Hi, our fitters still carry pipe spools, valves and flanges by hand wherever the yard cranes can't reach, and it's ruining their backs. I want a powered frame that a worker wears. It walks with them, carries up to 30 kg in front of the chest and takes that weight to the floor. It needs a powered hook that reaches anywhere from 0.7 to 1.5 m above the floor while the wearer stands, at about 100 mm/s. Our people are 160 to 185 cm tall and share equipment. They wear hard hats and their own safety boots, up to 118 mm wide and 305 mm long.

The frame itself should weigh no more than 28 kg. It has to run three hours on a charge at an average draw of 200 W, and batteries must swap without tools. Keep the supply at 52 V nominal and never above 75 V DC, so our own people may service it. Standing, without a load, it must fit an 800 mm gap and 2.3 m of headroom. They'll walk at an easy pace and squat to a knee bend of 100°. There's grinding dust everywhere. If the power dies or somebody hits stop, the load must stay up, and the wearer must then be able to set it down and bend the legs by hand.

We'll build five a year, and I'd like to stay under €45,000 each in parts and shop time. We're a small machining and sheet-metal shop. We have no laminating room, and five a year won't pay for moulds or press tools.

## Design

**What 30 kg in front of the chest does**

The rope hangs 272 mm ahead of the hip axis, so the load tips the wearer forward with 294 N × 0.272 m = 80 N m. The pack sits behind the back and returns part of that.

Walking is harder, because one leg then carries everything. I allow 21 kg of frame above the hips, 30 kg of load and 6 kg for the lifted leg. At the hip, 225 mm off the middle, that gives (51 × 0.225 + 6 × 0.45) × 9.81 = 139 N m of sideways tilt. This tilt sizes the leg joints.

**Motors at the joints, or oil**

Hip and knee need power. I aim for about 175 N m in a bend, at 180°/s. A 0.62 N m motor at the joint would need a reducer of about 280:1 rated for that torque. The two at the knees would swing with the legs.

I use cylinders instead, and keep motors and pumps in the pack. Each joint has its own 0.25 cm³ gear pump. The motor gives 2π × 0.62 / 0.25 cm³ = 15.6 MPa in theory and about 13.2 after losses. On a 16 mm bore, less 250 N of friction, that is 2.4 kN. At 12,000 rpm the rod moves at about 240 mm/s.

The cylinders only push, which straightens the joint. Weight or the wearer bends it.

**The lever that shrinks at the end of a step**

Standing, the cylinder's lever is 26 mm at the hip and 30 mm at the knee, so 63 and 72 N m. Bent by 60°, the levers have grown to about 74 mm, which gives 178 N m and still 186°/s.

With the hip 8° behind its standing angle, the lever falls to 18 mm and the torque to 43 N m. I estimate that the rated load asks 41 there. At the rear stop, 13° back, only about 30 N m is left. An 18 mm hip bore would give 27 % more force, but cut the bent hip to about 147°/s and add a second set of cylinder pieces. The cost aim decides: one barrel, rod, piston, gland and pump serve all four joints.

**Legs that resist tilting sideways**

Carbon laminate would make lighter bars, but we can't laminate. The legs are 7075 aluminium, up to 32 × 20 mm in section between the joints. The upper half of each bar is one milled piece, whose tang runs on between plate cheeks.

At hip and knee they widen into forks. The hip's bushes stand 38 mm apart, so 139 N m puts 3.7 kN on each, or 31 MPa on 15 × 8 mm. With the cylinder's share it is about 41 MPa. The pins are hardened steel in PTFE-lined bushes.

Shoulder screws in reamed holes at 12 mm pitch set the thigh from 369 to 429 mm and the shank from 395 to 491.

**Joints that only follow the wearer**

Hip roll, hip yaw and both ankle axes have no drives. On one leg the frame wants to drop toward the lifted side with about 75 N m. A polyurethane buffer of 190 N/mm at 74 mm gives 18 N m a degree from upright inward, so the joint goes about 4° past upright.

The yaw hinge leans 15°, so the same stance turns it outward. A hard pad stops that within about 4°, and also limits how far the wearer can toe out.

The leg's load reaches the floor through a hinge outside the boot and an 8 mm sole plate. A printed overshoe takes the wearer's own boot.

**Getting the hook over the helmet**

A jib beside the head, 200 mm off centre, would add 294 × 0.2 = 59 N m of side tilt. A central boom that curves over the helmet adds none. It is a welded aluminium box, 46 × 30 mm, closed on its inner side up to the last sheave so that a swinging load doesn't twist it.

The winch stands behind the boom's foot. With rope on the drum's second layer, 30 kg asks 294 N × 20.2 mm = 6 N m of a gearmotor rated for 15. Its current limit holds a snagged rope to 530 N, which puts about 155 MPa in the 10 mm post that carries the boom.

The drum is only 69 mm from the first sheave, so the rope leaves it at up to 24° off square and may pile up. The rope window clears four layers. A pile that slips jerks the load down, so the drum needs a travelling rope guide and must move back to make room for it.

**Power that comes off without tools**

Two batteries of 25.9 V and 15 Ah in series give 52 V and 777 Wh. They hang on the pack's sides, because behind it they would make the pack deeper. Undo one thumb screw, pull the plug, lift the box 10 mm and it comes off its studs.

Four pumps at their rated 19 A and the winch draw about 85 A at once, so the plugs are rated at 90 A and the contactor at 100.

**When the power dies**

Each cylinder has a holding valve that is closed without current, and the winch has a spring-applied brake. The stop button cuts both directly, without the processor. Four needle valves with knobs under the pack then let the legs bend, and a pull cable with its handle on the chest frees the winch brake. The falling load drives the motor as a generator, and a shunt regulator holds the rail at 64 V.

**Made five at a time**

Joints, beam and spine are milled from 7075. Flat plates are laser-cut, and the pack is folded from 5052 sheet. The boom is laser-cut, rolled and welded. Overshoes and encoder caps are printed in nylon powder, so nothing needs a mould. Long pieces don't fit our tumbler, and their edges are chamfered on a machine.

Pumps, valves, motors, drives, batteries, winch gearmotor, fans and buckles are bought.

**Hoses and wires across moving hips**

One hose feeds each cylinder. The hip hose is 445 mm long and the knee hose 510, and both hang in a slack loop behind the hip. Only the winch's lead, on the left, stands out further.

One eight-core loom a leg plugs through both encoder boards. A bow behind the knee and a coil on the shank pay out when the leg is lengthened.

**Order of assembly and service**

Spine, back plate and post go on the pelvis beam first. Pump units are built on a clean bench and screwed in, followed by the roll links and the electronics. Then come shell, rear cover, batteries, boom and harness. The legs are built from the hip down; cylinders are pinned in, filled and bled. The last step is a proof load of 45 kg. For service, the rear cover comes off with six screws.

**Check against the brief**

- **30 kg carried:** missed. Until the drum has its rope guide, the load may jerk down. The guide's drive, at 4.2 mm a turn, and the drum's new place have to be worked out. The winch has ample torque, but the hip has only 43 N m against 41 late in a step, and about 30 at its rear stop. The controller therefore lets its pump briefly go up to the relief valve's 175 bar: 3.3 kN × 18 mm = 59 N m, and 41 at the stop. That leaves nothing in hand there, so the load test must reach the stop. What the load asks there has to be worked out first; if it is more than 41, the hip needs the 18 mm bore.
- **28 kg frame:** missed. I estimate 33 kg. The rope guide and the joints' seals add perhaps 0.3, so it may reach 34. Carbon bars wouldn't cure that, because the aluminium ones weigh under 3 kg in all. The legs carry the frame, so would you accept 34 kg?
- **Three hours at 200 W:** to be tested. Batteries of 12 Ah, new and run flat, would give 622 / 200 = 3.1 h, and an aged pack would fall short. So they have 15 Ah and are replaced once worn to 90 %: with a tenth kept back for setting the load down, 777 × 0.9 × 0.9 / 200 gives 3.1 h.
- **Voltage:** met. Charged, the packs reach 58.8 V; the regulator clamps at 64 V, under the 75 allowed.
- **Hook from 0.7 to 1.5 m:** met. It reaches down to 0.61 m with the legs longest and up to 1.75 m with them shortest.
- **Hook speed:** met, 110 mm/s on the drum's first layer; the second gives 130 unless the drive turns slower.
- **Wearers of 160 to 185 cm:** missed. At the usual 0.245 of height, a 185 cm wearer's thigh is 453 mm and the frame's ends at 429, so it needs two more holes. The back's height and the hips' width are fixed; a fitting must show whether they need setting too. To share a frame, eight shoulder screws a leg are reset with tools.
- **Boots:** to be tested. There is 124 × 307 mm inside the overshoe and 119 between the toe strap's rivets. With a toe of 40 mm radius it would be only 76 wide 30 mm behind the tip, which may pinch a broad toe cap. Overshoe and sole plate have 60 mm, which makes it 100 wide there.
- **Hard hat:** to be tested. Over the hip axis the boom leaves about 135 mm above a 175 cm wearer in boots and hat, and 85 above one of 185 cm; 100 mm lower, it would strike the taller one's hat. But 1.7 m up, its front face stands only 128 mm behind that axis, so the hat's rear may touch it. The boom must then move back on a thicker mount.
- **800 mm gap:** met, about 720 mm over the hoses and the winch's lead.
- **2.3 m headroom:** met, 2.17 m with the legs longest.
- **Squat to 100°:** to be tested. The knee bends 120° and the hip 107°, but the ankle stops at 25°, so the wearer may have to lift the heels to keep balance. If that isn't steady, the ankle's stop slots must be longer.
- **Easy walking pace:** to be tested. Toe-out under load is only 3 to 4°. If that hampers turning, the yaw pad must be softer.
- **Dust:** missed. Foam mats cover the pack's inlets and fans, but the leg joints have no seals. They need seal rings, and outside the thrust washers there is at most 2 mm for them. The rings' section has to be worked out, and with it whether the forks must be wider.
- **Stop and power loss:** to be tested. Valves and brake shut without current. A lever on the brake would be behind the wearer's head, so a pull cable brings its release over the right shoulder to the chest. But the wearer still has to reach the knobs under the pack, or they need flexible shafts, because a pull cable can't turn them. A stop in mid-step locks the lifted leg against bending; how the wearer then stays up has to be worked out.
- **Battery swap without tools:** met, with one thumb screw, one plug and four studs a box.
- **€45,000:** not costed. Shared cylinder pieces, plain bushes and no moulds serve it, but part prices and shop hours have to be added up before release.

The rope guide, the joints' seal rings and the longer thigh aren't in the model below yet. I won't release it before all three are in and the hip has passed under load.

design.py (build123d, millimetres) builds the pieces and their assembly, and ends with product, the parts list, where each made piece names the folder of its shop programs. Part 1 of 5:

FILE: design.py
"""Worn shipyard lifting frame: two hydraulic legs, a power pack and a boom with a rope hoist."""

from collections import defaultdict, namedtuple
from contextlib import contextmanager
from math import acos, asin, atan2, copysign, cos, degrees, hypot, pi, radians, sin, sqrt, tan

from build123d import *


# ---- Axes. x is forward, and the hip axis lies at x = 0.
ROLL_Y, ROLL_Z = 110, 905  # hip roll axis
SPLAY = 3.5  # each leg stands out by this angle
HIP_OUT, HIP_UP = 115, 18  # from the roll axis to the hip centre
YAW_BACK, YAW_LEAN = 45, 15
KNEE = (-12, -405)  # from the hip
SHANK_LEAN = 2
ANKLE = (-6, -431)  # from the knee, along the shank
ANKLE_DROP = 73.5  # from the ankle pin to the foot hinge
ROLL_RANGE = (-10, 20)
YAW_SWING, ANKLE_SWING, SOLE_SWING = 15, 25, 10
HIP_RANGE = (-13, 107)  # -17 to 103 from upright: the wearer stands 4 degrees into extension
KNEE_RANGE = (0, 120)
HOIST_RANGE = (-300, 1000)

# ---- Leg bars: a fork at hip and knee, whose tang runs on as the core between two cheeks.
CHEEK, CORE, TONGUE = 4, 12, 10
LEG = CORE + 2 * CHEEK
BAR, CORE_BAR, HUB, TONGUE_HUB = 32, 28, 16, 15
PIVOT, PIVOT_SEAT = 12, 14  # the ankle's pin, and the seat of its bushes
# On one leg the rated load tilts the hip with 138 N m and the knee with 76. Their bushes stand 38 and 28 apart, and bear 41 MPa at the most.
JOURNAL, JOURNAL_SEAT, JOURNAL_BORE, FORK_EAR, THRUST, END_PLAY = 15, 17, 10, 8, 1, 0.3
HIP_TONGUE, KNEE_TONGUE = 28, 18  # so both forks are wider than their bars
HIP_FORK, KNEE_FORK = (tongue + 2 * (THRUST + FORK_EAR) for tongue in (HIP_TONGUE, KNEE_TONGUE))
FORK_ROOT, FORK_RELIEF, FORK_NECK, FORK_TAPER, FORK_WALL = 16, 3, -15, 10, 5  # each fork's root is its joint's hard stop
TANG_FILLET, STOP_GAP = 3, 0.02
FITTED, FITTED_THREAD, FITTED_SEAT, SHIM = 6, 5, 5.5, 0.5  # ISO 7379 shoulder screws in reamed holes carry every splice
PRESS, RUN = 0.04, 0.04  # interference of a pressed shaft, clearance of a running one
PUSH = 0.09  # interference of a filter's yielding plug
REAMER_STEP = 0.03  # dowel holes are reamed so much under size to grip, or over size to slide
FITTED_HOLE = FITTED + REAMER_STEP  # all screws of a splice slide in together, at every length that the leg is set to
BEARING_FIT = 0.015  # interference of a ball bearing in its N7 seat
LEAD = 0.4  # lead-in of reamed holes
EDGE_BREAK, BOOM_EDGE_BREAK = 0.25, 0.4  # chamfers on the cut edges of pieces that are too long or thin for the tumbler
PIVOT_LEAD, ROLL_LEAD = 0.7, 1.2  # these clear the radius under a bush's flange
STOP_PIN, STOP_R, ANKLE_STOP = 5, 19, 50
CAP_BOLTS = (16, 35)  # down a fork's taper
THIGH_SEAM, THIGH_END, THIGH_JOG = -186, -372, 8
SET_PITCH = 12
LUG_BOLTS, SPLICE_BOLTS = [(0, -140), (0, -176)], [(0, -200), (0, -224)]
# The thigh can be set three holes shorter or two longer (369 to 429), and the cylinder lug moves with the knee; the shank three shorter or five longer.
SHORTER, LONGER = 3, 2
TONGUE_SET = [(THIGH_JOG, -281 - k * SET_PITCH) for k in range(5 + SHORTER)]  # two of the last three lie under the cheeks
THIGH_SET = TONGUE_SET[:5]
TONGUE_TOP = THIGH_SET[0][1] + 9
KNEE_SCREWS = [(KNEE[0] + x, KNEE[1] + 19) for x in (15, 26)]
LUG_WIDTH = 18
LUG_SET = [(0, z) for z in range(LUG_BOLTS[0][1] + LONGER * SET_PITCH, SPLICE_BOLTS[1][1] - SHORTER * SET_PITCH - 1, -SET_PITCH)]
LUG_BEVEL = -127  # from here up, the lug's faces slope as the hip fork's do
CLEVIS_BOLTS = [(0, -72), (0, -122)]
SHANK_SEAM, SLEEVE_END, SHIN_TOP = -135, -228, -241
CORE_SET = [(0, -252 - k * SET_PITCH) for k in range(8)]  # the last two lie under the cheeks
SHIN_SET = CORE_SET[:6]
SHIN_BOLTS = [SHIN_SET[3], SHIN_SET[5]]
ANKLE_TIE = (0, -398)
GAUGE, GAUGE_WINDOW = (0, -182), 13
LOOM, CLIP_LIFT = 3.5, 4.5
THIGH_CLIPS, SHANK_CLIPS = [(-BAR / 2, LUG_BOLTS[0][1]), (THIGH_JOG - BAR / 2, -320)], [(BAR / 2, CLEVIS_BOLTS[0][1]), (-CORE_BAR / 2, -300)]

# ---- Cylinders
BARREL, BORE, ROD = 20, 16, 14
HEAD_TOP, HEAD_LOW, HEAD_SPIGOT, PIN_OFFSET, HEAD_EYE = 10, -12, 3, 18, 8
HEAD_NOSE, HEAD_FORK = -PIN_OFFSET - 9, HEAD_EYE + 0.3 - PIN_OFFSET
KNEE_HEAD_BEVEL = (9, 6)  # along the top, down the back; behind the elbow
PORT, PORT_SEAL, WELD_BEVEL = 10, 16, (1.5, 1)  # M10 x 1 with a bonded seal; depth and width of the barrel's bevel
BARREL_LENGTH, GLAND_THREAD, GLAND_DEPTH, GLAND_FLANGE = 179, 18, 12, 6
MOUTH_DEPTH, MOUTH_CONE, VENT, VENT_Z = 16, 1.8, 3, 14  # the seal passes thread and vent free, then a cone of 15 degrees
PISTON_LENGTH, ROD_LENGTH, ROD_STUD, EYE_GAP = 30, 171, 10, 23
SEAL_GROOVE, SEAL_FREE, SEAL_Z = (11, 2.2), 16.8, 17  # ISO 7425-1
BAND_GROOVE, BANDS_Z = (13, 5.6), (5.5, 22.5)  # guide bands
EYE_NUT, SEAT_FLOOR, RELIEF_BAR = 4, 2, 175
CYLINDER_PIN, EYE, WIPER_GROOVE = 8, 11, 16.5
HIP_PINS = ((23, 75), (38, -283))
KNEE_TOP_PIN, KNEE_LOW_PIN = (-30, -101), (-30, -69)  # from the hip, from the knee
BUFFER, BUFFER_WIRE, BUFFER_COIL, BUFFER_TURNS, BUFFER_TRAVEL = 52, 2, 18, 7, 31
SEAT, SEAT_BORE = 22, BUFFER_COIL + BUFFER_WIRE + 0.3

# ---- Hip links
# The yaw hinge has the hip's pin and bushes; 38 apart, they bear 39 MPa under the hip drive's 178 N m.
KNUCKLE, FORK_HEIGHT, YAW_EAR = HIP_TONGUE, HIP_FORK, 15
KNUCKLE_NOSE, KNUCKLE_WIDTH, YAW_LAND = 14, 36, 14
NECK_SLOPE, NECK_FILLET, LEVER_ROOT, LEVER_FILLET = 13, 4, 24, 8
# The hinge leans, so on one leg the load turns it outward with 39 N m. A pad behind the knuckle's outer half takes that within 4 degrees
YAW_PAD = (12, 10.5, 24)
CROSS_X, SIDE_END_Z, LINK_END = -153, -41, 44
LINK_BOLT_PITCH = 26
LINK_SLEEVE, LINK_SLEEVE_DEPTH = 11, 7  # hollow dowels round both bolts carry the leg's twist
ROLL_SHAFT, ROLL_SEAT, ROLL_FLANGE, ROLL_RECESS = 20, 23, 1.5, 8
ROLL_STOP_R, ROLL_STOP_PIN, ROLL_STOP_DEPTH = 45, 12, 20
STOP_SCREW = 12  # an M5 set screw secures each roll stop from below
# On one leg the frame leans on a buffer, which the cross link's toe meets at upright: 18 N m a degree, so 4 degrees under the rated load
ROLL_BUFFER, ROLL_LEVER, ROLL_TOE = (25, 40), 74, -8
BRIDGE_STEM, BRIDGE_ROOF = 10, 9

SPRING_POST, SPRING_EYE, ANCHOR = (143, 110), (73, -5.5), 8.5  # on the back plate and on the cross link
SPRING, SPRING_WIRE = 11, 1.6

# ---- Feet
FOOT_Y, TREAD, SOLE, HINGE_HEIGHT = 190, 4, 8, 10.7
BOOT, BOOT_BALL, BOOT_FLARE = 108, 130, (38, 68)  # outside, at heel and ball: it takes a work boot 118 wide and 305 long
HEEL_X, BALL_X, TOE_X, TOE_R = -24, 140, 175, 60  # round enough for a broad toe cap
ANKLE_BLOCK, ANKLE_FOOT, ANKLE_UNDER, HINGE_LENGTH = 22, 76, 8.9, 44
ANKLE_SCREWS = [(x, -34) for x in (-11, 0, 11)]
ANKLE_NOTCH, HINGE_TOP, ANKLE_PAD = 15, 8.5, (34, 14, 8)
HINGE_BOLTS = [(x, y) for x in (-13, 13) for y in (-16, 16)]
SHOE_WALL, SHOE_RIM, SHOE_HEEL = 3, 30, 68
WELTS = [(10, TOE_X + TOE_R), (26, HEEL_X), (40, HEEL_X)]  # grooves round the overshoe: height, and how far forward they run
SHOE_SCREWS = [(x, y) for x in (15, 175) for y in (-26, 26)]
SOLE_SENSORS = [(HEEL_X, 0), (125, 0)]
SHOE_FLOOR, SENSOR, SENSOR_HEIGHT, PUCK = 4, 26, 1.5, 4  # each puck stands 1.5 above the floor, so the boot bears on the sensors
BINDINGS = {"Toe": ((92, 17), 12, 19, BOOT_BALL), "Instep": ((6, 52), 42, 41, BOOT)}  # foot of the arch, lean, height of the buckle, span
BINDING_WIDTH, BINDING_RIVETS, WEBBING = 38, (-9, 9), 2
LADDER_BAR, LADDER_PITCH, LADDER_TURN, TAIL_LIFT = 4, 9, 45, WEBBING + 0.1  # ladder locks: the webbing turns round one bar, and the next pinches its tail
BINDING_BAR, HEM = 11, (12, 5)  # above the bar that the buckle hangs by; a folded end, above and below its rivets
BINDING_GRIP = 7.5  # the rivets draw two layers of webbing from 4 to 3.7

# ---- Cuffs and knee pads
CUFF_X, CUFF_Z, CUFF_R, CUFF_FLAT, CUFF_BACK, CUFF_WALL, CUFF_HEIGHT = -8, -242, 70, 36, 26, 3, 64
CUFF_PAD = 6
CARRIER_BACK, CARRIER_SCREWS = -25, (-218, -242)
CUFF_SCREWS = [(-17, CUFF_Z + way * SET_PITCH) for way in (1, -1)]
KNEE_STRAP_R, KNEE_STRAP_Z, KNEE_TAILS = 70, (-8, -97), (60, 45)

# ---- Pack. Its origin is the middle of the back plate's lower rear edge.
PACK_AT = (-170, 0, 885)
PACK_DEPTH, PACK_HEIGHT, PACK_HALF, PACK_WAIST, PACK_TAPER, PACK_CORNER = 145, 507, 155, 290, 2.3, 25
STEP_IN, STEP_RISE = 8, 25  # above its waist each side steps in, and then slopes
SIDE_SEAM, SIDE_SCREWS = ((-PACK_DEPTH - 2, 42), (-115, 62)), [(-17, 89), (-17, 107)]
BACK_PLATE, SKIN, FLOOR_LIP = 3, 1, 40
BEAM_DEPTH, BEAM_HALF, BEAM_TOP = 50, 132, 43
SPINE_WIDTH, SPINE_DEPTH = 30, 40
SPINE_FOOT_BOLTS = [(-10, 0), (-30, 0)]
SPINE_BOLTS = [(0, 62), (0, 200), (0, 490)]
BEAM_BOLTS = [(s * 86, 9) for s in (-1, 1)]
BRIDGE_BOLTS = [(s * 13, z) for z in (12, 37) for s in (-1, 1)]
FLOOR_SCREWS = [(-42, s * y) for y in (14, 86) for s in (-1, 1)]
PILLAR = 10
PILLARS = [(s * y, z) for y, z in ((PACK_HALF - SKIN - PILLAR / 2, 55), (PACK_HALF - SKIN - PILLAR / 2, 250), (100, PACK_HEIGHT - SKIN - PILLAR / 2)) for s in (-1, 1)]
PILLAR_SCREWS = (-23, -73)
FAN, FAN_PITCH, FAN_DEPTH = 60, 50, 15
FANS = [(s * 60, z) for z in (281, 457) for s in (-1, 1)]
INLET, INLETS, INLET_MAT, FAN_MAT = (96, 98), [(s * 76, 141) for s in (-1, 1)], 5, 2  # filter mats close every air way
GAUGE_SLOT, GAUGE_SLOT_AT = (12, 116), (-134, 167)
TAG, PANEL, PANELS = 0.6, (100, 30), [(s * 86, 57) for s in (-1, 1)]
BATTERY_SOCKET, SOCKET_THREAD = (-25, 22), 16  # on the sloping wall
WALL_GLANDS = [(-70, 52), (-100, 52), (-25, 75)]
FLOOR_GLANDS = [(-120, s * 135) for s in (-1, 1)]
MAIN_SWITCH = (-115, 0)
LATCH_SCREWS = [(-9, 0), (-31, 0)]

# ---- Battery boxes
BOX_X, BOX_Z, BOX_LENGTH, BOX_DEPTH, BOX_HEIGHT, BOX_SHEET, BOX_LIP = -48, 139, 98, 68, 272, 0.5, 14
TRAY_SHEET, TRAY_TOP = 1.5, BOX_HEIGHT / 2 - BOX_SHEET - 0.3
BOX_SCREW_Y, BOX_SCREW_Z = 9, (-100, 100)
BOX_LEADS, BOX_LEAD, HANDLE_Y = (-28, 28), 5.5, (16, 52)
BOX_STUD, BOX_STUD_HEAD, BOX_LIFT = 6, 10, 10  # a box hangs by keyholes on four studs
THUMB_HEAD = 12
BEZEL, BEZEL_AT = (60, 30, 4), (35, 119)  # on the back of the left box
BOX_STOP = (BOX_X - 14, BOX_Z + TRAY_TOP + THUMB_HEAD / 2 + 0.1)  # a thumb screw keeps it down
CLINCH = {3: (4.2, 6.3, 1.5), 4: (5.4, 7.9, 2)}  # hole, body, height
BATTERY = (78, 58, 252)
BATTERY_PAD, SIDE_PAD = 4, 10

# ---- Pump units, one for each cylinder
UNIT_Y = (-110, -47, 47, 110)
MANIFOLD, MANIFOLD_WAIST = (112, 32, 35), 20
PRESSURE_Z, RETURN_Z, GALLERY = 9, 22, 6
VALVE_MOUTH, VALVE_NECK, VALVE_SHOULDER, VALVE_SEAL = (13.8, 2.4), 9.7, 16.8, (9.3, 2.2)  # ISO 6149 for M12: the mouth's width and depth, the stud, its O-ring
HOLD_X, PUMP_X, BYPASS_X, TANK_X = -14, -45, -73, -101
LOWERING_X, SENSOR_X, HOSE_X, KNOB = -58, -72, -86, 20  # on the underside
PLUG_LENGTH, PLUG_DEPTH = 8, 6  # DIN 906 M8 x 1
PUMP_PORTS = (-38, -53)
PUMP_BOLTS = [(PUMP_X + 11, 10.5), (PUMP_X - 11, -10.5)]
MANIFOLD_BOLTS = [(s * 11, 16) for s in (-1, 1)]
TANK, TANK_BODY, TANK_WELL, TANK_BORE, TANK_HEIGHT, TANK_THREAD, TANK_FLOOR = 30, 27, 24.5, 25, 106, 27, 4
TANK_SEAL, CAP_SEAL_Z, CAP_SPIGOT = 1.2, -14, 17  # both 1.5 mm O-rings are squeezed to 1.2
TANK_MOUTH = [(TANK_THREAD - 1, 0), (TANK_THREAD - 1, -10), (TANK_BORE, -11.9), (TANK_BORE, -CAP_SPIGOT - 1)]  # the cap's ring, 25.6 across, passes the thread free, then a cone of 15 degrees
PUMP_HEIGHT, MOTOR_HEIGHT, MOTOR_SCREWS = 60, 56, [(x, y) for x in (-20.5, 20.5) for y in (-20.5, 20.5)]
HOSE_DROP = 60

# ---- Electrics
DRIVES = [(y, 245) for y in UNIT_Y] + [(58, 425)]
DRIVE_PITCH, EAR = 68, 3
CONTROLLER, CONTROLLER_AT = (104, 160), (-74, 400)
POWER_BOARD, POWER_AT = (104, 96), (74, 335)
BOARD, BOARD_INSET, STANDOFF = 1.6, 5, 12
CONTACTOR_AT, CONTACTOR_PITCH = (108, 425), 56
CONVERTER_AT, CONVERTER_PITCH = (55, 485), 66
SHUNT_AT = (-74, 302)
PLUG_HEIGHT = 9
VALVE_PLUGS, PRESSURE_PLUGS = ([(30 - 20 * k, v) for k in range(4)] for v in (-69, -57))
LEG_PLUGS = {"left": (-42, -28), "right": (42, -28)}
CONTROL_PLUGS = {"supply": (-30, 69), "fans": (-10, 69), "gauge": (10, 69), "bus": (30, 69), "pendant": (-26, 56), "winch": (2, 56), "coil": (25, 56), "precharge": (39, 56)}
DRIVE_TERMINALS = [(36 - 18 * k, -33) for k in range(5)]
POWER_TERMINALS = {"contactor": (-29, 38), "right": (0, 38), "left": (29, 38), "precharge": (6, 19), "converter": (22, 19), "switch": (37, 19)}
STUD_PITCH = 14  # contactor and batteries each have two M5 terminals
DRIVE_LEAD, PHASE_LEAD, XT60_PITCH = 4.5, 3.6, 7.2  # silicone wires of 3.3 and 2.1 mm2
ENCODER_BOARD, ENCODER_LIFT, CAP, CAP_HEIGHT, CAP_ARM, CAP_GATE = 24, 5.2, 30, 10.2, 3, 11
CAP_PORT, LID, LID_EAR, LID_SCREWS = CAP_HEIGHT - LOOM / 2 - 0.1, 1.8, 5.6, [(s * 14.6, 0) for s in (-1, 1)]
MAGNET, MAGNET_SEAT, PIN_CAP = (6, 2.5), 1.5, 2  # the magnet stands in an aluminium cap, 1 mm under the sensor

# ---- Boom. Its origin lies on the post's rear face, in the middle of the mount.
BOOM_LEAN, POST, POST_BEND, POST_RISE, POST_RADIUS = 10, 10, 467, 115, 45
POST_BOLTS = [(0, z) for z in (345, 380, 415)]
MOUNT = (22, 70, 76)
MOUNT_BOLTS = [(s * 27, z) for z in (-28, 0) for s in (-1, 1)]
POST_SCREWS = [(s * 45, -32) for s in (-1, 1)]
ROOT_BOLTS = [(s * 20, z) for z in (-15, 31) for s in (-1, 1)]
ROOT_WINDOW = (-66, -7, -34, 27)
ROOT_BACK, ROOT_WIDTH, ROOT_LOW, ROOT_TOP = -77, 50, -29, 56
BOOM_DEPTH, BOOM_WIDTH, BOOM_SHEET, BOOM_R, BOOM_RISE, BOOM_REACH = 46, 30, 3, 317, 336, 392
BOOM_X = -MOUNT[0] - BOOM_DEPTH / 2
BOOM_CENTRE = (BOOM_X + BOOM_R, BOOM_RISE)
BOOM_TOP = BOOM_RISE + BOOM_R
BOOM_GAP = BOOM_WIDTH - 2 * BOOM_SHEET
BOOM_FOOT_TOP, BELLY, BELLY_END, BELLY_SLOT = -4.5, 2, 274, (42, 12)  # a strip closes the boom up to the last sheave
ROPE_WINDOW, ROPE_EDGE = (-4.5, -5.5, 10.5, 31), 1.5  # it clears every turn of four layers
BOOM_OUTLET = (BOOM_X - BOOM_DEPTH / 2, 0, ROOT_TOP + 30)  # for the limit switch's lead
FOOT_BOLTS = [(s * 6.5, -12) for s in (-1, 1)]
KEEPER_PATH, KEEPER_SCREWS = ((-24, ROOT_LOW - 1), 180, [23, (60, 1.5), 3.5, (-60, 1.5), 9]), [(-41, 0), (-30, 0)]  # under the boom's foot
SHEAVE_ANGLES = (25, 67)
SHEAVES = [(BOOM_X, 15), *[(BOOM_CENTRE[0] - BOOM_R * cos(radians(a)), BOOM_RISE + BOOM_R * sin(radians(a))) for a in SHEAVE_ANGLES], (296, BOOM_TOP)]
TIP_HOLES = [(324 + 29 * k, BOOM_TOP) for k in range(3)]
TIP = 20
SWITCH_HOLE, SWITCH_BACK, SWITCH_WIDTH = TIP_HOLES[0], 12, 6  # the limit switch's screw, from there to its lead, and its thickness
SHEAVE, SHEAVE_PITCH, SHEAVE_WIDTH, SHEAVE_GROOVE, ROPE = 36, 28, 10, 5, 4  # the rims run 2 mm from the boom's back, so a slack rope can't jump
SHEAVE_SLEEVE, SHEAVE_COLLAR = 9.5, (15, 1)
WINCH_AT, WINCH_PLATE, WINCH_LOW, WINCH_HIGH, WINCH_TONGUE = (-114, -14), 6, -23, 38, -53  # precision plate, within 0.05
WINCH_BOLTS = [(-60, s * 20) for s in (-1, 1)]
GEARHEAD_BOLTS = [(x * 12.4, y * 12.4) for x in (-1, 1) for y in (-1, 1)]  # 35 mm circle of the gearhead
DRUM, DRUM_FLANGE, DRUM_WIDTH, DRUM_HUB, DRUM_BORE, DRUM_KEY, DRUM_KEYWAY = 30, 66, 42, 20, 12, 4, 7.8
DRUM_BEARING, DRUM_BEARING_WIDTH = 27, 4  # 6704
SECOND_LAYER = 3.2  # the rope's second layer lies so much further out
LINK_TOP, LINK_LENGTH, LINK_WIDTH, LINK_WIRE = 1606, 84, 40, 8
SPLICE = 105  # the rope's eye and its buried tail, above the snap link
WINCH_LEADS = ((2.1, 6), (-3.1, 4))  # place in a tie, diameter
TIES = [((-252, 275, 1325), 50, 0), ((-254, 357, 1518), 98, 45), ((-254, 240, 1686), 148, 90)]  # place, course, twist
PIPE, PIPE_LENGTH, PIPE_Z = 114, 900, 1368

# ---- Harness
HARNESS_GAP, HARNESS_PLATE, PADDING, BACK_PAD = 15, 2, 5, 12
HARNESS_SCREWS, HARNESS_POST = [(s * 135, z) for z in (78, 385) for s in (-1, 1)], 7.1  # flush self-clinching standoffs M5
BELT_HALF, BELT_FRONT, BELT_Z = 163, 92, 1085
SHOULDER_Y, SHOULDER_WIDTH, SHOULDER_FROM = 112, 66, 1292
STRAP_BAR, STRAP_BARS = 12, (6, 11.5, 17)  # webbing across each shoulder strap's back: width, and degrees up its first bend
SHOULDER_RIVETS, SHOULDER_SCREWS = ([(y, z) for y in (-18, 18)] for z in (1303, 1333))
BELT_RIVETS, BELT_SCREWS = ([(y, z) for y in (-55, 55)] for z in (962, 1086))
# With the hook empty, the shoulder straps pull with 100 N and the belt pushes as hard. Each is screwed through to a standoff of its own
STRAP_SCREWS = [(y, z - PACK_AT[2]) for y, z in BELT_SCREWS + [(s * SHOULDER_Y + y, z) for s in (-1, 1) for y, z in SHOULDER_SCREWS]]
BELT_STUDS, WING_STUD, BELT_SLIDE = [(-34, 7), (-10, 13)], (15, -52), (-68, -93)
BACK_RING, LOOP_EYE, LOOP_RIVET = (143, 1226), 5.4, 9
KEEPER_WIDTH, KEEPER_FOOT, RING, RING_WIRE = 10, 12, 34, 4
WEBBING_Y, CHEST_Z, BUCKLE_BAR = 100, 1356, 22
WAIST_WIDTH, FRONT_WIDTH, CHEST_WIDTH = 44, 25, 19

COARSE = {2.5: 0.45, 3: 0.5, 4: 0.7, 5: 0.8, 6: 1, 8: 1.25, 10: 1.5, 12: 1.75}
CLEAR = {3: 3.4, 4: 4.5, 5: 5.5, 6: 6.6, 8: 9}
X, Y, Z = Vector(1, 0, 0), Vector(0, 1, 0), Vector(0, 0, 1)
ON_FLOOR = (Align.CENTER, Align.CENTER, Align.MIN)
Eye = namedtuple("Eye", "x y r")


# ---------------------------------------------------------------- Sketches and features
def polar(r, angle, about=(0, 0)):
    return (about[0] + r * cos(radians(angle)), about[1] + r * sin(radians(angle)))


def swung(spot, angle, about=(0, 0)):
    return polar(hypot(*spot), degrees(atan2(spot[1], spot[0])) + angle, about)


def point(frame, at):
    return (frame * Pos(*at)).position


def heading(frame, way):
    return point(frame, way) - frame.position


def outline(*points):
    """A face drawn counter-clockwise through corners (x, y), rounded corners (x, y, r) and round Eyes, given by their centres."""

    def headings(discs):
        pairs = zip(discs, discs[1:] + discs[:1])
        return [atan2(b.y - a.y, b.x - a.x) - asin((b.r - a.r) / hypot(b.x - a.x, b.y - a.y)) for a, b in pairs]

    def rim(eye, way):
        return Vector(eye.x + eye.r * sin(way), eye.y - eye.r * cos(way))

    discs = [p if isinstance(p, Eye) else Eye(p[0], p[1], 0) for p in points]
    ways, edges = headings(discs), []
    for k, p in enumerate(points):
        if len(p) == 3 and not isinstance(p, Eye):
            way, turn = ways[k - 1], (ways[k] - ways[k - 1] + pi) % (2 * pi) - pi
            r, back = copysign(p[2], turn), p[2] * tan(abs(turn) / 2)
            discs[k] = Eye(p[0] - back * cos(way) - r * sin(way), p[1] - back * sin(way) + r * cos(way), r)
    for k, disc in enumerate(discs):
        if disc.r:
            turn = (ways[k] - ways[k - 1]) % copysign(2 * pi, disc.r)
            edges.append(Edge.make_three_point_arc(*(rim(disc, ways[k - 1] + turn * t) for t in (0, 0.5, 1))))
        edges.append(Edge.make_line(rim(disc, ways[k]), rim(discs[(k + 1) % len(discs)], ways[k])))
    return Face(Wire(edges))


def disc(r, at=(0, 0)):
    return Face(Wire.make_circle(r, Plane((*at, 0))))


def window(x0, y0, x1, y1, r=0):
    return outline(*[(x, y, r) if r else (x, y) for x, y in ((x0, y0), (x1, y0), (x1, y1), (x0, y1))])


def slot(a, b, width):
    return outline(Eye(*a, width / 2), Eye(*b, width / 2))


def arc_slot(r, start, end, width):
    """What a pin sweeps at radius r, counter-clockwise from start to end."""
    out, within, middle = r + width / 2, r - width / 2, (start + end) / 2
    arcs = [
        (polar(out, start), polar(out, middle), polar(out, end)),
        (polar(out, end), polar(width / 2, end + 90, polar(r, end)), polar(within, end)),
        (polar(within, end), polar(within, middle), polar(within, start)),
        (polar(within, start), polar(width / 2, start - 90, polar(r, start)), polar(out, start)),
    ]
    return Face(Wire([Edge.make_three_point_arc(*arc) for arc in arcs]))


def walk(start, course, moves, thickness):
    """Stations (x, y, heading) on a strip's middle line. A move is a length, or (angle to the left, inside radius)."""
    stations = [(*start, course)]
    for move in moves:
        x, y, way = stations[-1]
        if isinstance(move, tuple):
            r = copysign(move[1] + thickness / 2, move[0])
            centre = polar(r, way + 90, (x, y))
            stations += [(*polar(r, way - 90 + move[0] * t, centre), way + move[0] * t) for t in (0.5, 1)]
        else:
            stations += [(*polar(move * t, way, (x, y)), way) for t in (0.5, 1)]
    return stations


def band(start, course, moves, thickness):
    """The section of a bent strip."""
    stations = walk(start, course, moves, thickness)
    sides = [[polar(thickness / 2, way + side, (x, y)) for x, y, way in stations] for side in (-90, 90)]
    edges = [Edge.make_line(sides[0][k], sides[1][k]) for k in (0, -1)]
    for side in sides:
        for k, move in enumerate(moves):
            a, b, c = side[2 * k : 2 * k + 3]
            edges.append(Edge.make_three_point_arc(a, b, c) if isinstance(move, tuple) else Edge.make_line(a, c))
    return Face(Wire(edges))


def turn_back(way):
    """Moves of webbing round a ladder lock's bar, to the left (1) or right, until its tail lies on it."""
    bar, slant = LADDER_BAR / 2 + 0.1, radians(LADDER_TURN)
    drop = (bar + WEBBING / 2) * (1 + cos(slant)) - 1.5 * WEBBING * (1 - cos(slant)) - TAIL_LIFT
    return [(way * (180 + LADDER_TURN), bar), drop / sin(slant), (-way * LADDER_TURN, WEBBING)]


TURN_BACK = -walk((0, 0), 0, turn_back(1), WEBBING)[-1][0]  # from the bar to where the tail lies flat


def plate(sketch, thickness, mode=Mode.ADD, y=0):
    """Extrudes a side view (x, z) evenly about y."""
    extrude(Plane.XZ.offset(-y) * sketch, amount=thickness / 2, both=True, mode=mode)


def slab(sketch, z0, z1, mode=Mode.ADD):
    """Extrudes a plan view (x, y) from z0 to z1."""
    extrude(Plane.XY.offset(z0) * sketch, amount=z1 - z0, dir=Z, mode=mode)


def panel(sketch, x0, x1, mode=Mode.ADD):
    """Extrudes a front view (y, z) from x0 to x1."""
    extrude(Plane.YZ.offset(x0) * sketch, amount=x1 - x0, dir=X, mode=mode)


def turned(*profile, mode=Mode.ADD):
    """Revolves a profile of (diameter, z) about the z axis."""
    revolve(Plane.XZ * outline(*[(p[0] / 2, *p[1:]) for p in profile]), Axis.Z, mode=mode)


def stud(at, way, d, length, mode=Mode.ADD):
    add(Solid.make_cylinder(d / 2, length, Plane(origin=at, z_dir=way)), mode=mode)


def hexagon(flats):
    return outline(*[polar(flats / sqrt(3), 60 * k) for k in range(6)])


def hole(at, way, d, depth, kind="drill", blind=False, pitch=None):
    """One hole from its mouth along way: drill, ream, seal (reamed, without a chamfer), tap, flat (a counterbore), sink (a countersink of 90 degrees), cone (of 60) or port (ISO 6149: 15 degrees a side, then 45)."""
    mouth = Plane(origin=at, z_dir=way)
    if kind in ("sink", "cone"):
        add(Solid.make_cone(d / 2, d / 2 - depth * tan(radians(45 if kind == "sink" else 30)), depth, mouth), mode=Mode.SUBTRACT)
        return
    if kind == "port":
        throat = d / 2 - depth * tan(radians(15))
        add([Solid.make_cone(d / 2, throat, depth, mouth), Solid.make_cone(throat, throat - 1, 1, mouth.offset(depth))], mode=Mode.SUBTRACT)
        return
    stud(at, way, d, depth, Mode.SUBTRACT)
    if kind in ("drill", "seal") and blind:
        add(Solid.make_cone(d / 2, 0, 0.3 * d, mouth.offset(depth)), mode=Mode.SUBTRACT)
    if kind == "tap" and blind:
        pitch = pitch or COARSE[d]
        stud(at, way, d - pitch, depth + 2 * pitch, Mode.SUBTRACT)
    if kind == "ream":
        add(Solid.make_cone(d / 2 + LEAD, d / 2, LEAD, mouth), mode=Mode.SUBTRACT)


def holes(spots, way, d, depth, kind="drill", blind=False, pitch=None):
    for at in spots:
        hole(Vector(at), Vector(way), d, depth, kind, blind, pitch)


def across(spots, thickness, d, kind="drill"):
    """Holes through a plate, at (x, z)."""
    holes([(x, -thickness / 2, z) for x, z in spots], Y, d, thickness, kind)


def bush_seat(at, way, d, depth, lead=LEAD):
    """A reamed seat with a chamfer in both mouths."""
    holes([at], way, d, depth, "ream")
    for mouth, inward in ((Vector(at) + way * depth, -way), (at, way))[: 1 if lead == LEAD else 2]:
        holes([mouth], inward, d + 2 * lead, lead + 0.1, "sink")


def corners(size, centre=(0, 0), inset=0):
    return [(centre[0] + i * (size[0] / 2 - inset), centre[1] + j * (size[1] / 2 - inset)) for i in (-1, 1) for j in (-1, 1)]


# ---------------------------------------------------------------- Leg bars
def fork_slot(width):
    """The gap of a fork, as (y, z); both corners of its root are relieved."""
    half, r = width / 2 - FORK_EAR, FORK_RELIEF
    return window(-half, -FORK_ROOT, half, 2 * HUB) + [disc(r, (side * (half - r), -FORK_ROOT)) for side in (-1, 1)]


def fork_taper(width, side):
    """One sloping face of a fork, with x up the bar and z outward."""
    return Location(Plane((0, side * width / 2, FORK_NECK), x_dir=Z, z_dir=side * Y)) * Rot(0, -FORK_TAPER, 0)


def fork(width, seam, tang, ways):
    """Two ears on a bar that tapers to the leg's thickness, and ends in a tang below the seam. ways are the tops and bottoms of its lightening windows."""
    slope, end = tan(radians(FORK_TAPER)), min(corner[1] for corner in tang)
    crease, shoulder = FORK_NECK - (width - LEG) / 2 / slope, seam + TANG_FILLET

    def flank(z):
        return LEG / 2 + max(z - crease, 0) * slope

    plate(outline(*tang, Eye(0, 0, HUB)), width)
    edge = [(CORE / 2, end), (CORE / 2, shoulder, TANG_FILLET), (LEG / 2, shoulder), (LEG / 2, crease, 10), (width / 2, FORK_NECK), (width / 2, HUB)]
    panel(outline(*edge, *[(-corner[0], *corner[1:]) for corner in reversed(edge)]), -BAR, BAR, Mode.INTERSECT)
    panel(fork_slot(width), -BAR, BAR, Mode.SUBTRACT)
    for top, low in ways:
        edge = [(flank(z) - FORK_WALL, z, 4.2) for z in (low, top)]
        panel(outline(*edge, *[(-y, z, r) for y, z, r in reversed(edge)]), -BAR, BAR, Mode.SUBTRACT)
    bush_seat((0, -width / 2, 0), Y, JOURNAL_SEAT, width)
    for side in (-1, 1):
        face = fork_taper(width, side)
        holes([point(face, (-down, 0, 0)) for down in CAP_BOLTS], heading(face, -Z), 4, 7, "tap", True)


HIP_STOP = Rot(0, HIP_RANGE[0] - NECK_SLOPE, 0) * Pos(0, 0, FORK_ROOT - TONGUE_HUB - STOP_GAP)  # the sloping part of the hip fork's root


def make_hip_fork():
    """The thigh's upper half. Its root meets the hip bracket's lever when bent, and on a slope its neck when stretched."""
    half, end = CORE_BAR / 2, TONGUE_TOP + SHORTER * SET_PITCH + 1
    tang = [(-BAR / 2, THIGH_SEAM + 4), (-half, THIGH_SEAM - 10, 30), (-half, -220, 30), (3 - half, end, 2), (half, end, 2), (half, THIGH_SEAM - 10, 30), (BAR / 2, THIGH_SEAM + 4)]
    with BuildPart() as bar:
        fork(HIP_FORK, THIGH_SEAM, tang, [(-37, -60), (-65, -88), (-97, -131), (-149, -167)])
        extrude(HIP_STOP * (Plane.YZ * fork_slot(HIP_FORK)), amount=BAR, both=True, mode=Mode.SUBTRACT)
        across(LUG_BOLTS, LEG, FITTED_HOLE, "ream")
        across(SPLICE_BOLTS, CORE, FITTED_HOLE, "ream")
    return bar.part


def make_thigh_cheek():
    back, front, (x, z) = THIGH_JOG - BAR / 2, THIGH_JOG + BAR / 2, HIP_PINS[1]
    with BuildPart() as cheek:
        side = outline(
            (back, THIGH_END, 1), (front, THIGH_END, 1), (front, z - 13, 4), Eye(x, z, 12), (front, z + 13, 4), (front, -230, 30),
            (BAR / 2, -200, 30), (BAR / 2, THIGH_SEAM, 1), (-BAR / 2, THIGH_SEAM, 1), (-BAR / 2, -220, 30), (back, -257, 30),
        )
        plate(side, CHEEK)
        plate(disc(hypot(BAR / 2, FORK_ROOT) + 1, (KNEE[0], KNEE[1] + SHORTER * SET_PITCH)), CHEEK, Mode.SUBTRACT)  # cut back to clear the knee at the shortest setting
        across(SPLICE_BOLTS + THIGH_SET, CHEEK, FITTED_HOLE, "ream")
        across([HIP_PINS[1]], CHEEK, CYLINDER_PIN, "ream")
    return cheek.part


def thin_to_tongue(sketch, thickness):
    """Takes both faces of a plate down to the tongue's thickness."""
    step = (thickness - TONGUE) / 2
    for side in (-1, 1):
        plate(sketch, step, Mode.SUBTRACT, y=side * (TONGUE + step) / 2)


def stop_face(way, turn, about=(0, 0), r=4):
    """Two corners of a tongue, between which the front (way = 1) or rear half of a fork's root lies when the fork has turned so far."""
    return [(*swung((way * x, STOP_GAP - FORK_ROOT), turn, about), radius) for x, radius in ((5, 10), (BAR / 2 + 3, r))][::way]


KNEE_FILLET = (KNEE_TONGUE - END_PLAY - CORE) / 2


def make_knee_tongue():
    """A plate between the thigh's cheeks, with a boss for the knee's pin and a shoulder for each stop."""
    back, front, boss = THIGH_JOG - BAR / 2, THIGH_JOG + BAR / 2, KNEE_TONGUE - END_PLAY
    straight, bent = (stop_face(way, -SHANK_LEAN - bend, KNEE) for way, bend in zip((1, -1), KNEE_RANGE))
    with BuildPart() as tongue:
        plate(outline(Eye(*KNEE, TONGUE_HUB), *straight, (front, -394, 12), (front, TONGUE_TOP, 2), (back, TONGUE_TOP, 2), (back, -374, 12), *bent), boss)
        for side in (-1, 1):
            plane = Plane((KNEE[0], 0, KNEE[1]), x_dir=X, z_dir=-Z * side)
            revolve(plane * outline((TONGUE_HUB, CORE / 2, KNEE_FILLET), (2 * -TONGUE_TOP, CORE / 2), (2 * -TONGUE_TOP, LEG), (TONGUE_HUB, LEG)), Axis(plane.origin, Y), mode=Mode.SUBTRACT)
        across(TONGUE_SET, CORE, FITTED_HOLE, "ream")
        across([KNEE], boss, JOURNAL, "ream")
        across(KNEE_SCREWS, CORE, 3, "tap")
        for side in (-1, 1):
            holes(at_y(side * CORE / 2, KNEE_SCREWS), -side * Y, 6.8, 1.9, "sink")
    return tongue.part


def make_knee_fork():
    """The shank's upper half. Its root meets the knee tongue's shoulders."""
    half, end = CORE_BAR / 2, CORE_SET[-1][1] - 10
    tang = [(-BAR / 2, SHANK_SEAM + 10), (-half, SHANK_SEAM + 2, 8), (-half, end, 2), (half, end, 2), (half, SHANK_SEAM + 2, 8), (BAR / 2, SHANK_SEAM + 10)]
    with BuildPart() as bar:
        fork(KNEE_FORK, SHANK_SEAM, tang, [(-37, -58), (-81, -113)])
        plate(slot((0, GAUGE[1] - 16), (0, GAUGE[1] + 16), GAUGE_WINDOW), CORE, Mode.SUBTRACT)  # leaves two webs for the strain gauges
        across(CLEVIS_BOLTS, LEG, FITTED_HOLE, "ream")
        across(CORE_SET, CORE, FITTED_HOLE, "ream")
    return bar.part


def make_ankle_cheek():
    half = CORE_BAR / 2
    with BuildPart() as cheek:
        side = outline(Eye(ANKLE[0], ANKLE[1] - 18, 5), (half, ANKLE[1] + 8, 25), (half, SHIN_TOP, 1), (-half, SHIN_TOP, 1), (-half, -390, 60), Eye(*ANKLE, HUB))
        plate(side, CHEEK)
        for way in (-1, 1):
            middle = 270 + SHANK_LEAN + way * ANKLE_STOP
            plate(Pos(*ANKLE) * arc_slot(STOP_R, middle - ANKLE_SWING, middle + ANKLE_SWING, STOP_PIN + 0.1), CHEEK, Mode.SUBTRACT)
        bush_seat((ANKLE[0], -CHEEK / 2, ANKLE[1]), Y, PIVOT_SEAT, CHEEK, PIVOT_LEAD)
        across(SHIN_SET, CHEEK, FITTED_HOLE, "ream")
        across([ANKLE_TIE], CHEEK, CLEAR[5])
    return cheek.part


def make_gauge_sleeve():
    """A ribbed guard over the shank's strain gauges; the ankle cheeks slide into its mouth when the shank is set shorter."""
    top, play = SHANK_SEAM - 0.3, 0.25
    half = CORE_BAR / 2 + play
    with BuildPart() as sleeve:
        slab(window(-16.5, -12, 16.5, 12, 3), SLEEVE_END, top)
        for z in (-146, -160, -205):
            slab(window(-17.5, -13, 17.5, 13, 4), z, z + 8)
        slab(window(-half - play, -CORE / 2 - play, half - play, CORE / 2 + play), SLEEVE_END, top, Mode.SUBTRACT)  # bonded to the core's front edge
        slab(window(-half - play, -LEG / 2 - play, half, LEG / 2 + play), SLEEVE_END, SHIN_TOP + 3 * SET_PITCH + 2, Mode.SUBTRACT)
        slab(window(-11, -8.6, 11, 8.6, 1), SLEEVE_END + 6, top - 6, Mode.SUBTRACT)
        across([GAUGE], 24, 8)
    return sleeve.part


def fitted_seats(spots):
    """Threads for shoulder screws, with a reamed seat in each face, so that one piece serves both legs."""
    across(spots, LEG, FITTED_THREAD, "tap")
    for side in (-1, 1):
        holes([(x, side * LEG / 2, z) for x, z in spots], -side * Y, FITTED_HOLE, FITTED_SEAT, "ream", True)


LUG_BEVEL_TOP = LUG_BEVEL + (LEG - TONGUE) / 2 / tan(radians(FORK_TAPER))


def make_cylinder_lug():
    """Carries the head of the knee cylinder and the cuff, inboard of the thigh; its row of holes takes all four splice screws at each length. Set short, its bevel lies along the fork's taper."""
    half, top, end = LUG_WIDTH / 2, LUG_SET[0][1] + 9, LUG_SET[-1][1] - 8
    with BuildPart() as lug:
        plate(outline((-half, end, 3), (half, end, 3), (half, top, 6), Eye(*KNEE_TOP_PIN, HEAD_EYE), (-22, -128, 15), (-half, -165, 30)), LEG)
        thin_to_tongue(disc(17, KNEE_TOP_PIN), LEG)
        edge = [(LEG / 2, end), (LEG / 2, LUG_BEVEL), (TONGUE / 2, LUG_BEVEL_TOP), (TONGUE / 2, 0)]
        panel(outline(*edge, *[(-y, z) for y, z in reversed(edge)]), -2 * BAR, BAR, Mode.INTERSECT)
        fitted_seats(LUG_SET)
        holes([(-half, 0, z) for z in CARRIER_SCREWS], X, 4, 10, "tap", True)
        across([KNEE_TOP_PIN], TONGUE, CYLINDER_PIN + 2, "ream")
    return lug.part


def make_knee_clevis():
    """Takes the eye of the knee rod, inboard of the shank."""
    x, z = KNEE_LOW_PIN
    with BuildPart() as clevis:
        plate(outline((-11, -133, 3), (11, -133, 3), (11, -61, 3), (-15, -61, 12), Eye(x, z, EYE), (-11, -108, 20)), LEG)
        panel(window(-CORE / 2 - 0.1, z - 28, CORE / 2 + 0.1, -40, 4.5), -50, x + EYE + 3, Mode.SUBTRACT)
        fitted_seats(CLEVIS_BOLTS)
        across([(0, KNEE_STRAP_Z[1])], LEG, 5, "tap")
        across([KNEE_LOW_PIN], LEG, CYLINDER_PIN, "ream")
    return clevis.part


def make_cuff_carrier():
    """Screwed to the lug's rear edge."""
    with BuildPart() as carrier:
        plate(window(CARRIER_BACK, -263, -LUG_WIDTH / 2, -203, 2), LEG)
        across(CUFF_SCREWS, LEG, 5, "tap")
        across([(CUFF_SCREWS[0][0], -210)], LEG, 5.5)
        holes([(CARRIER_BACK, 0, z) for z in CARRIER_SCREWS], X, CLEAR[4], -CARRIER_BACK - LUG_WIDTH / 2)
    return carrier.part


CAP_TAPER = Pos(FORK_NECK, 0, 0) * Rot(0, -FORK_TAPER, 0)
GATE_FLOOR = ENCODER_LIFT + BOARD - 0.2


def make_encoder_cap():
    """Stands on a fork's outer ear; its arm runs along -x, down the taper, to two screws. The board drops in from above, and a plug slides in through a gate in each side."""
    seat, ledge = ENCODER_BOARD + 0.4, ENCODER_BOARD - 2
    with BuildPart() as cap:
        slab(disc(CAP / 2), 0, CAP_HEIGHT)
        slab(slot(*LID_SCREWS, LID_EAR), 0, CAP_HEIGHT)
        slab(window(FORK_NECK, -7.5, 0, 7.5), 0, CAP_ARM)
        extrude(CAP_TAPER * outline(Eye(-CAP_BOLTS[1], 0, 6), (1, -7.5), (1, 7.5)), amount=CAP_ARM)
        turned((0, 0), (ledge, 0), (ledge, ENCODER_LIFT), (seat, ENCODER_LIFT), (seat, CAP_HEIGHT), (0, CAP_HEIGHT), mode=Mode.SUBTRACT)
        plate(window(-CAP_GATE / 2, GATE_FLOOR, CAP_GATE / 2, CAP_HEIGHT), CAP + 2, Mode.SUBTRACT)
        holes([point(CAP_TAPER, (-down, 0, CAP_ARM)) for down in CAP_BOLTS], heading(CAP_TAPER, -Z), CLEAR[4], CAP_ARM)
        holes(at_z(CAP_HEIGHT, LID_SCREWS), -Z, 1.8, 6, "flat", True)
    return cap.part


def make_encoder_lid():
    """Comes off for the plugs. Its two tongues shut the cap's gates, and pinch the loom."""
    low, port = GATE_FLOOR + 0.2 - CAP_HEIGHT, CAP_PORT - CAP_HEIGHT
    with BuildPart() as lid:
        turned((CAP - 3.6, low), (CAP, low), (CAP, 0), (CAP - 3.6, 0))
        plate(window(0.2 - CAP_GATE / 2, low, CAP_GATE / 2 - 0.2, 0), CAP, Mode.INTERSECT)
        plate(slot((0, low - 1), (0, port), LOOM), CAP + 2, Mode.SUBTRACT)
        turned((0, 0), (CAP, 0), (CAP, LID - 0.8), (CAP - 1.6, LID), (18, LID), (16.4, LID + 0.8), (0, LID + 0.8))
        slab(slot(*LID_SCREWS, LID_EAR), 0, LID)
        holes(at_z(LID, LID_SCREWS), -Z, 2.4, LID)
    return lid.part


def stepped_pin(d, tongue, length, bore=0):
    """Pressed into a tongue; its ends run in bushes."""
    end, seat, journal = length / 2, tongue / 2, d - RUN
    with BuildPart() as pin:
        turned((bore, -end), (journal - 1, -end), (journal, 0.5 - end), (journal, -seat), (d + PRESS, -seat), (d + PRESS, seat),
               (journal, seat), (journal, end - 0.5), (journal - 1, end), (bore, end))
    return pin.part


def make_pivot_pin():
    return stepped_pin(PIVOT, TONGUE, LEG)


def make_hip_pin():
    """Serves the hip and the yaw hinge."""
    return stepped_pin(JOURNAL, HIP_TONGUE, HIP_FORK, JOURNAL_BORE)


def make_knee_pin():
    return stepped_pin(JOURNAL, KNEE_TONGUE, KNEE_FORK, JOURNAL_BORE)


def make_pin_cap():
    """Shuts the end of a hollow pin, on which z = 0 lies; under an encoder it keeps the magnet clear of the steel."""
    spigot, head = JOURNAL_BORE - 0.1, JOURNAL - 1
    with BuildPart() as cap:
        turned((0, -4), (spigot - 1, -4), (spigot, -3.5), (spigot, 0), (head, 0), (head, PIN_CAP), (0, PIN_CAP))
        holes([(0, 0, PIN_CAP)], -Z, MAGNET[0] + 0.1, MAGNET_SEAT, "flat", True)
    return cap.part


def spacer(outside, bore, length):
    with BuildPart() as tube:
        turned((bore, 0), (outside, 0), (outside, length), (bore, length))
    return tube.part


def make_ankle_spacer():
    return spacer(10, CLEAR[5], CORE)


# ---------------------------------------------------------------- Hip links
def leaning(along, up):
    """A point of the yaw hinge's frame, as (x, z) from the hip."""
    return polar(up, 90 + YAW_LEAN, polar(along - YAW_BACK, YAW_LEAN))


YAW = Rot(0, -YAW_LEAN, 0) * Pos(-YAW_BACK, 0, 0)


def upright(x, z):
    """A point from the hip, in the yaw hinge's frame."""
    return swung((x, z), -YAW_LEAN, (YAW_BACK, 0))

def make_hip_bracket():
    """Knuckle of the yaw hinge, tongue of the hip, and the lever that the hip cylinder pushes on. Each step in its thickness has a fillet."""
    half, thick, tilt = (KNUCKLE - END_PLAY) / 2, HIP_TONGUE - END_PLAY, radians(YAW_LEAN - NECK_SLOPE)
    neck = YAW_BACK - (TONGUE_HUB - half * cos(tilt)) / sin(tilt)
    with BuildPart() as bracket:
        side = outline(
            (*leaning(-KNUCKLE_NOSE, -half), 3), leaning(neck, -half), Eye(0, 0, TONGUE_HUB), *stop_face(1, HIP_RANGE[1], r=20), (16, 53, 40), Eye(*HIP_PINS[0], HEAD_EYE),
            (-8, 51, 60), (-20, 22, 30), (*leaning(25, half), 8), (*leaning(-KNUCKLE_NOSE, half), 3),
        )
        plate(side, KNUCKLE_WIDTH)
        for way in (-1, 1):
            plan = outline((KNUCKLE_NOSE, thick / 2, NECK_FILLET), (120, thick / 2), (120, KNUCKLE_WIDTH), (KNUCKLE_NOSE, KNUCKLE_WIDTH))
            extrude(YAW * Rot(90 - way * 90, 0, 0) * plan, amount=100, both=True, mode=Mode.SUBTRACT)
            front = outline((TONGUE / 2, LEVER_ROOT, LEVER_FILLET), (KNUCKLE_WIDTH, LEVER_ROOT), (KNUCKLE_WIDTH, 100), (TONGUE / 2, 100))
            extrude(Rot(0, 0, 90 - way * 90) * (Plane.YZ * front), amount=60, both=True, mode=Mode.SUBTRACT)
            plate(slot((-1, 37), (6, 54), 7), 1.5, Mode.SUBTRACT, y=way * (TONGUE - 1.5) / 2)
        across([(0, 0)], thick, JOURNAL, "ream")
        across([HIP_PINS[0]], TONGUE, CYLINDER_PIN + 2, "ream")
        holes([point(YAW, (0, 0, half))], heading(YAW, -Z), JOURNAL, 2 * half, "ream")
    return bracket.part


def link_bolts(z):
    return [z - LINK_BOLT_PITCH / 2, z + LINK_BOLT_PITCH / 2]


def make_side_link():
    """From the cross link forward to the yaw fork, in the hinge's frame. The land of its root stops the knuckle's nose, and the pad lies beside it."""
    half, gap, wide = FORK_HEIGHT / 2, KNUCKLE / 2 + THRUST, KNUCKLE_WIDTH / 2
    rear, low, high = CROSS_X - LEG / 2, SIDE_END_Z - LINK_END / 2, SIDE_END_Z + LINK_END / 2
    land = -KNUCKLE_NOSE / cos(radians(YAW_SWING)) - YAW_LAND / 2 * tan(radians(YAW_SWING)) - STOP_GAP
    with BuildPart() as link:
        side = outline(
            (*upright(rear, low), 3), (*upright(rear + 24, low), 8), (-72, -15, 25), (-54, -15, 25), (-28, -half, 15), (YAW_EAR, -half, 3),
            (YAW_EAR, half, 3), (-28, half, 15), (-54, 15, 25), (*upright(rear + 30, high), 25), (*upright(rear, high), 3),
        )
        plate(side, KNUCKLE_WIDTH)
        edge = [(-140, -LEG / 2), (-64, -LEG / 2, 40), (-28, -wide, 20), (-12, -wide, 10)]
        slab(outline(*edge, Eye(0, 0, YAW_EAR), *[(x, -y, *r) for x, y, *r in reversed(edge)]), -LINK_END, LINK_END, Mode.INTERSECT)
        plate(window(land, -gap, 2 * YAW_EAR, gap, 3), KNUCKLE_WIDTH, Mode.SUBTRACT)
        for way in (-1, 1):
            plate(window(-KNUCKLE_NOSE - YAW_PAD[0], -gap, 0, gap, 3), wide - YAW_LAND / 2, Mode.SUBTRACT, y=way * (wide + YAW_LAND / 2) / 2)
        across([upright(CROSS_X, z) for z in link_bolts(SIDE_END_Z)], LEG, LINK_SLEEVE + REAMER_STEP, "ream")
        bush_seat((0, 0, half), -Z, JOURNAL_SEAT, FORK_HEIGHT)
    return link.part


def make_yaw_pad():
    """Polyurethane of 55 Shore D, 9 N m a degree; x = 0 meets the knuckle's nose"""
    thick, wide, high = YAW_PAD
    with BuildPart() as pad:
        panel(window(-wide / 2, -high / 2, wide / 2, high / 2, 1), -thick, 0)
    return pad.part


def make_cross_link():
    """Swings on the roll shaft; x points outward."""
    end, z, half = HIP_OUT - LEG / 2, HIP_UP + SIDE_END_Z, LINK_END / 2
    start, stop, toe = 180 - ROLL_RANGE[1], 180 - ROLL_RANGE[0], -ROLL_LEVER - ROLL_BUFFER[0] / 2
    with BuildPart() as link:
        side = outline(
            (70, z - half, 20), (end, z - half), (end, z + half), (62, z + half, 30), Eye(0, 0, 20), Eye(*polar(ROLL_STOP_R, start), 12),
            (-ROLL_STOP_R - 12, ROLL_TOE, 3.5), (toe, ROLL_TOE, 1), (toe, ROLL_TOE - 8, 3), (-ROLL_STOP_R - 4, -30, 20), (0, -22, 40),
        )
        plate(side, LEG)
        plate(arc_slot(ROLL_STOP_R, start, stop, ROLL_STOP_PIN + 0.2), LEG, Mode.SUBTRACT)
        plate(slot((32, -9), (62, -20), 20), LEG, Mode.SUBTRACT)
        across([(0, 0)], LEG, ROLL_SHAFT, "ream")
        holes([(end, 0, h) for h in link_bolts(z)], -X, 8, 22, "tap", True)
        holes([(end, 0, h) for h in link_bolts(z)], -X, LINK_SLEEVE - REAMER_STEP, LINK_SLEEVE_DEPTH, "ream", True)
        holes([(SPRING_EYE[0], way * SPRING_EYE[1], z + half) for way in (-1, 1)], -Z, 4, 7, "tap", True)
    return link.part


def make_link_sleeve():
    length = LINK_SLEEVE_DEPTH + LEG - 1.5
    with BuildPart() as sleeve:
        turned((8.4, 0), (LINK_SLEEVE, 0), (LINK_SLEEVE, length - 0.5), (LINK_SLEEVE - 1, length), (8.4, length))
    return sleeve.part


ROLL_COLLAR = CROSS_X - LEG / 2 - PACK_AT[0] - ROLL_FLANGE - END_PLAY / 2
ROLL_JOURNAL = BEAM_DEPTH - ROLL_RECESS + 2 * ROLL_FLANGE + END_PLAY


def make_roll_shaft():
    """z = 0 is the cross link's rear face; a screw and washer draw the link onto the collar"""
    seat, journal, end, nose = ROLL_SHAFT + PRESS, ROLL_SHAFT - RUN, -ROLL_COLLAR - ROLL_JOURNAL, LEG - 0.4
    with BuildPart() as shaft:
        turned((0, end), (journal - 1, end), (journal, end + 0.5), (journal, -ROLL_COLLAR), (27, -ROLL_COLLAR), (27, 0), (seat, 0), (seat, nose - 0.5), (seat - 1, nose), (0, nose))
        holes([(0, 0, nose)], -Z, 8, 15, "tap", True)
        holes([(0, 0, end)], Z, 8, 15, "tap", True)
    return shaft.part


def make_roll_washer():
    return spacer(27, CLEAR[8], 3)


CLIPS = {8: (6, 12, 0.7)}  # DIN 6799 for each pin: groove, outside, thickness


def clevis_pin(d, grip, centre=0):
    """A headed pin; z = 0 lies under the head, and an E-clip sits past the grip. A long one keeps its centre hole."""
    groove, _, clip = CLIPS[d]
    shank, near, far = d - RUN, -grip - 0.2, -grip - 0.2 - clip - 0.1
    with BuildPart() as pin:
        tip = [(0, far - 1.6 + centre), (2 * centre * tan(radians(30)), far - 1.6)] if centre else [(0, far - 1.6)]
        turned(*tip, (shank - 1, far - 1.6), (shank, far - 1.1), (shank, far), (groove, far), (groove, near), (shank, near), (shank, 0), (d + 3.5, 0), (d + 3.5, 2), (0, 2))
    return pin.part


def make_cylinder_pin():
    return clevis_pin(CYLINDER_PIN, LEG)


def make_foot_pin():
    return clevis_pin(CYLINDER_PIN, ANKLE_FOOT, centre=2.5)


# ---------------------------------------------------------------- Cylinders
def cylinder_head(*corner):
    """On the barrel's axis, at the height of its pin; corner joins its back to its top. The port runs through: an elbow seals on one flat side, a bleed plug on the other."""
    r, deep, spigot = BARREL / 2, WELD_BEVEL[0], HEAD_LOW - HEAD_SPIGOT
    with BuildPart() as head:
        plate(outline((HEAD_NOSE, -HEAD_TOP, 6), (r, -HEAD_TOP), *corner, (HEAD_NOSE, HEAD_TOP, 6)), BARREL)
        turned((0, spigot), (BORE - RUN, spigot), (BORE - RUN, HEAD_LOW), (BARREL - 2 * deep, HEAD_LOW), (BARREL - 2 * deep, -HEAD_TOP), (0, -HEAD_TOP))  # the spigot backs a full butt weld
        slab(window(HEAD_NOSE, -TONGUE / 2 - 0.1, HEAD_FORK, TONGUE / 2 + 0.1), -HEAD_TOP, HEAD_TOP, Mode.SUBTRACT)
        across([(-PIN_OFFSET, 0)], BARREL, CYLINDER_PIN, "ream")
        holes([(0, -r, 0)], Y, PORT, BARREL, "tap", pitch=1)
        holes([(0, 0, spigot)], Z, 4, -spigot - 3, "drill", True)
    return head.part


def make_cylinder_head():
    return cylinder_head((BARREL / 2, HEAD_TOP))


def make_knee_head():
    """Its bevel passes under the side link when the thigh is set shortest."""
    forward, down = KNEE_HEAD_BEVEL
    return cylinder_head((BARREL / 2, HEAD_TOP - down), (BARREL / 2 - forward, HEAD_TOP))


def make_barrel():
    """Honed tube, bevelled for the weld; z = 0 is the gland's end."""
    mouth, (deep, wide) = GLAND_THREAD - 1, WELD_BEVEL
    with BuildPart() as barrel:
        turned((mouth, 0), (BARREL, 0), (BARREL, BARREL_LENGTH - wide), (BARREL - 2 * deep, BARREL_LENGTH), (BORE, BARREL_LENGTH), (BORE, MOUTH_DEPTH + MOUTH_CONE), (mouth, MOUTH_DEPTH))
        holes([(0, 0, 0)], Z, GLAND_THREAD, GLAND_DEPTH + 1, "tap", True, 1)
        holes([(0, BARREL / 2, VENT_Z)], -Y, VENT, 3)  # the greased rod side breathes through a filter
    return barrel.part


def make_gland():
    """z = 0 bears on the barrel's end."""
    with BuildPart() as gland:
        turned((ROD, -GLAND_FLANGE), (BARREL - 1, -GLAND_FLANGE), (BARREL, 0.5 - GLAND_FLANGE), (BARREL, 0), (GLAND_THREAD - 1.4, 0), (GLAND_THREAD - 1.4, 2), (GLAND_THREAD, 2),
               (GLAND_THREAD, GLAND_DEPTH - 0.6), (GLAND_THREAD - 1.2, GLAND_DEPTH), (ROD, GLAND_DEPTH), (ROD, -2), (WIPER_GROOVE, -2), (WIPER_GROOVE, -4), (ROD, -4))
        slab(window(-BARREL, -9.5, BARREL, 9.5), -GLAND_FLANGE, GLAND_DEPTH, Mode.INTERSECT)  # flats for a 19 mm spanner
    return gland.part


def make_rod():
    """z = 0 is the end that takes the eye."""
    d, top = ROD - 2 * RUN, ROD_LENGTH + ROD_STUD
    with BuildPart() as rod:
        turned((0, 0), (d - 1.6, 0), (d, 0.8), (d, ROD_LENGTH), (6.2, ROD_LENGTH), (6.2, ROD_LENGTH + 2), (8, ROD_LENGTH + 2), (8, top - 0.8), (6.4, top), (0, top))
        holes([(0, 0, 0)], Z, 8, 21, "tap", True)
        holes([(ROD / 2, 0, 22)], -X, 3, ROD)  # a bar holds the rod while the eye's nut is tightened
    return rod.part


def make_piston():
    """Screwed on the rod. Two guide bands keep it off the bore, and the seal lies between them"""
    d, top = BORE - 0.3, PISTON_LENGTH
    with BuildPart() as piston:
        turned((0, 0), (d, 0), (d, top - 0.5), (d - 1, top), (0, top))
        for (root, width), z in ((SEAL_GROOVE, SEAL_Z), *((BAND_GROOVE, z) for z in BANDS_Z)):
            turned((root, z), (BORE, z), (BORE, z + width), (root, z + width), mode=Mode.SUBTRACT)
        holes([(0, 0, 0)], Z, 8, ROD_STUD + 1, "tap", True)
    return piston.part


def make_spring_seat():
    """A cup under the nut of the knee rod's eye. Its rim centres the buffer spring's end coil."""
    with BuildPart() as seat:
        turned((0, 0), (SEAT, 0), (SEAT, 5.5), (SEAT_BORE, 5.5), (SEAT_BORE, SEAT_FLOOR), (0, SEAT_FLOOR))
        holes([(0, 0, 5.5)], -Z, 8.4, 5.5)
    return seat.part
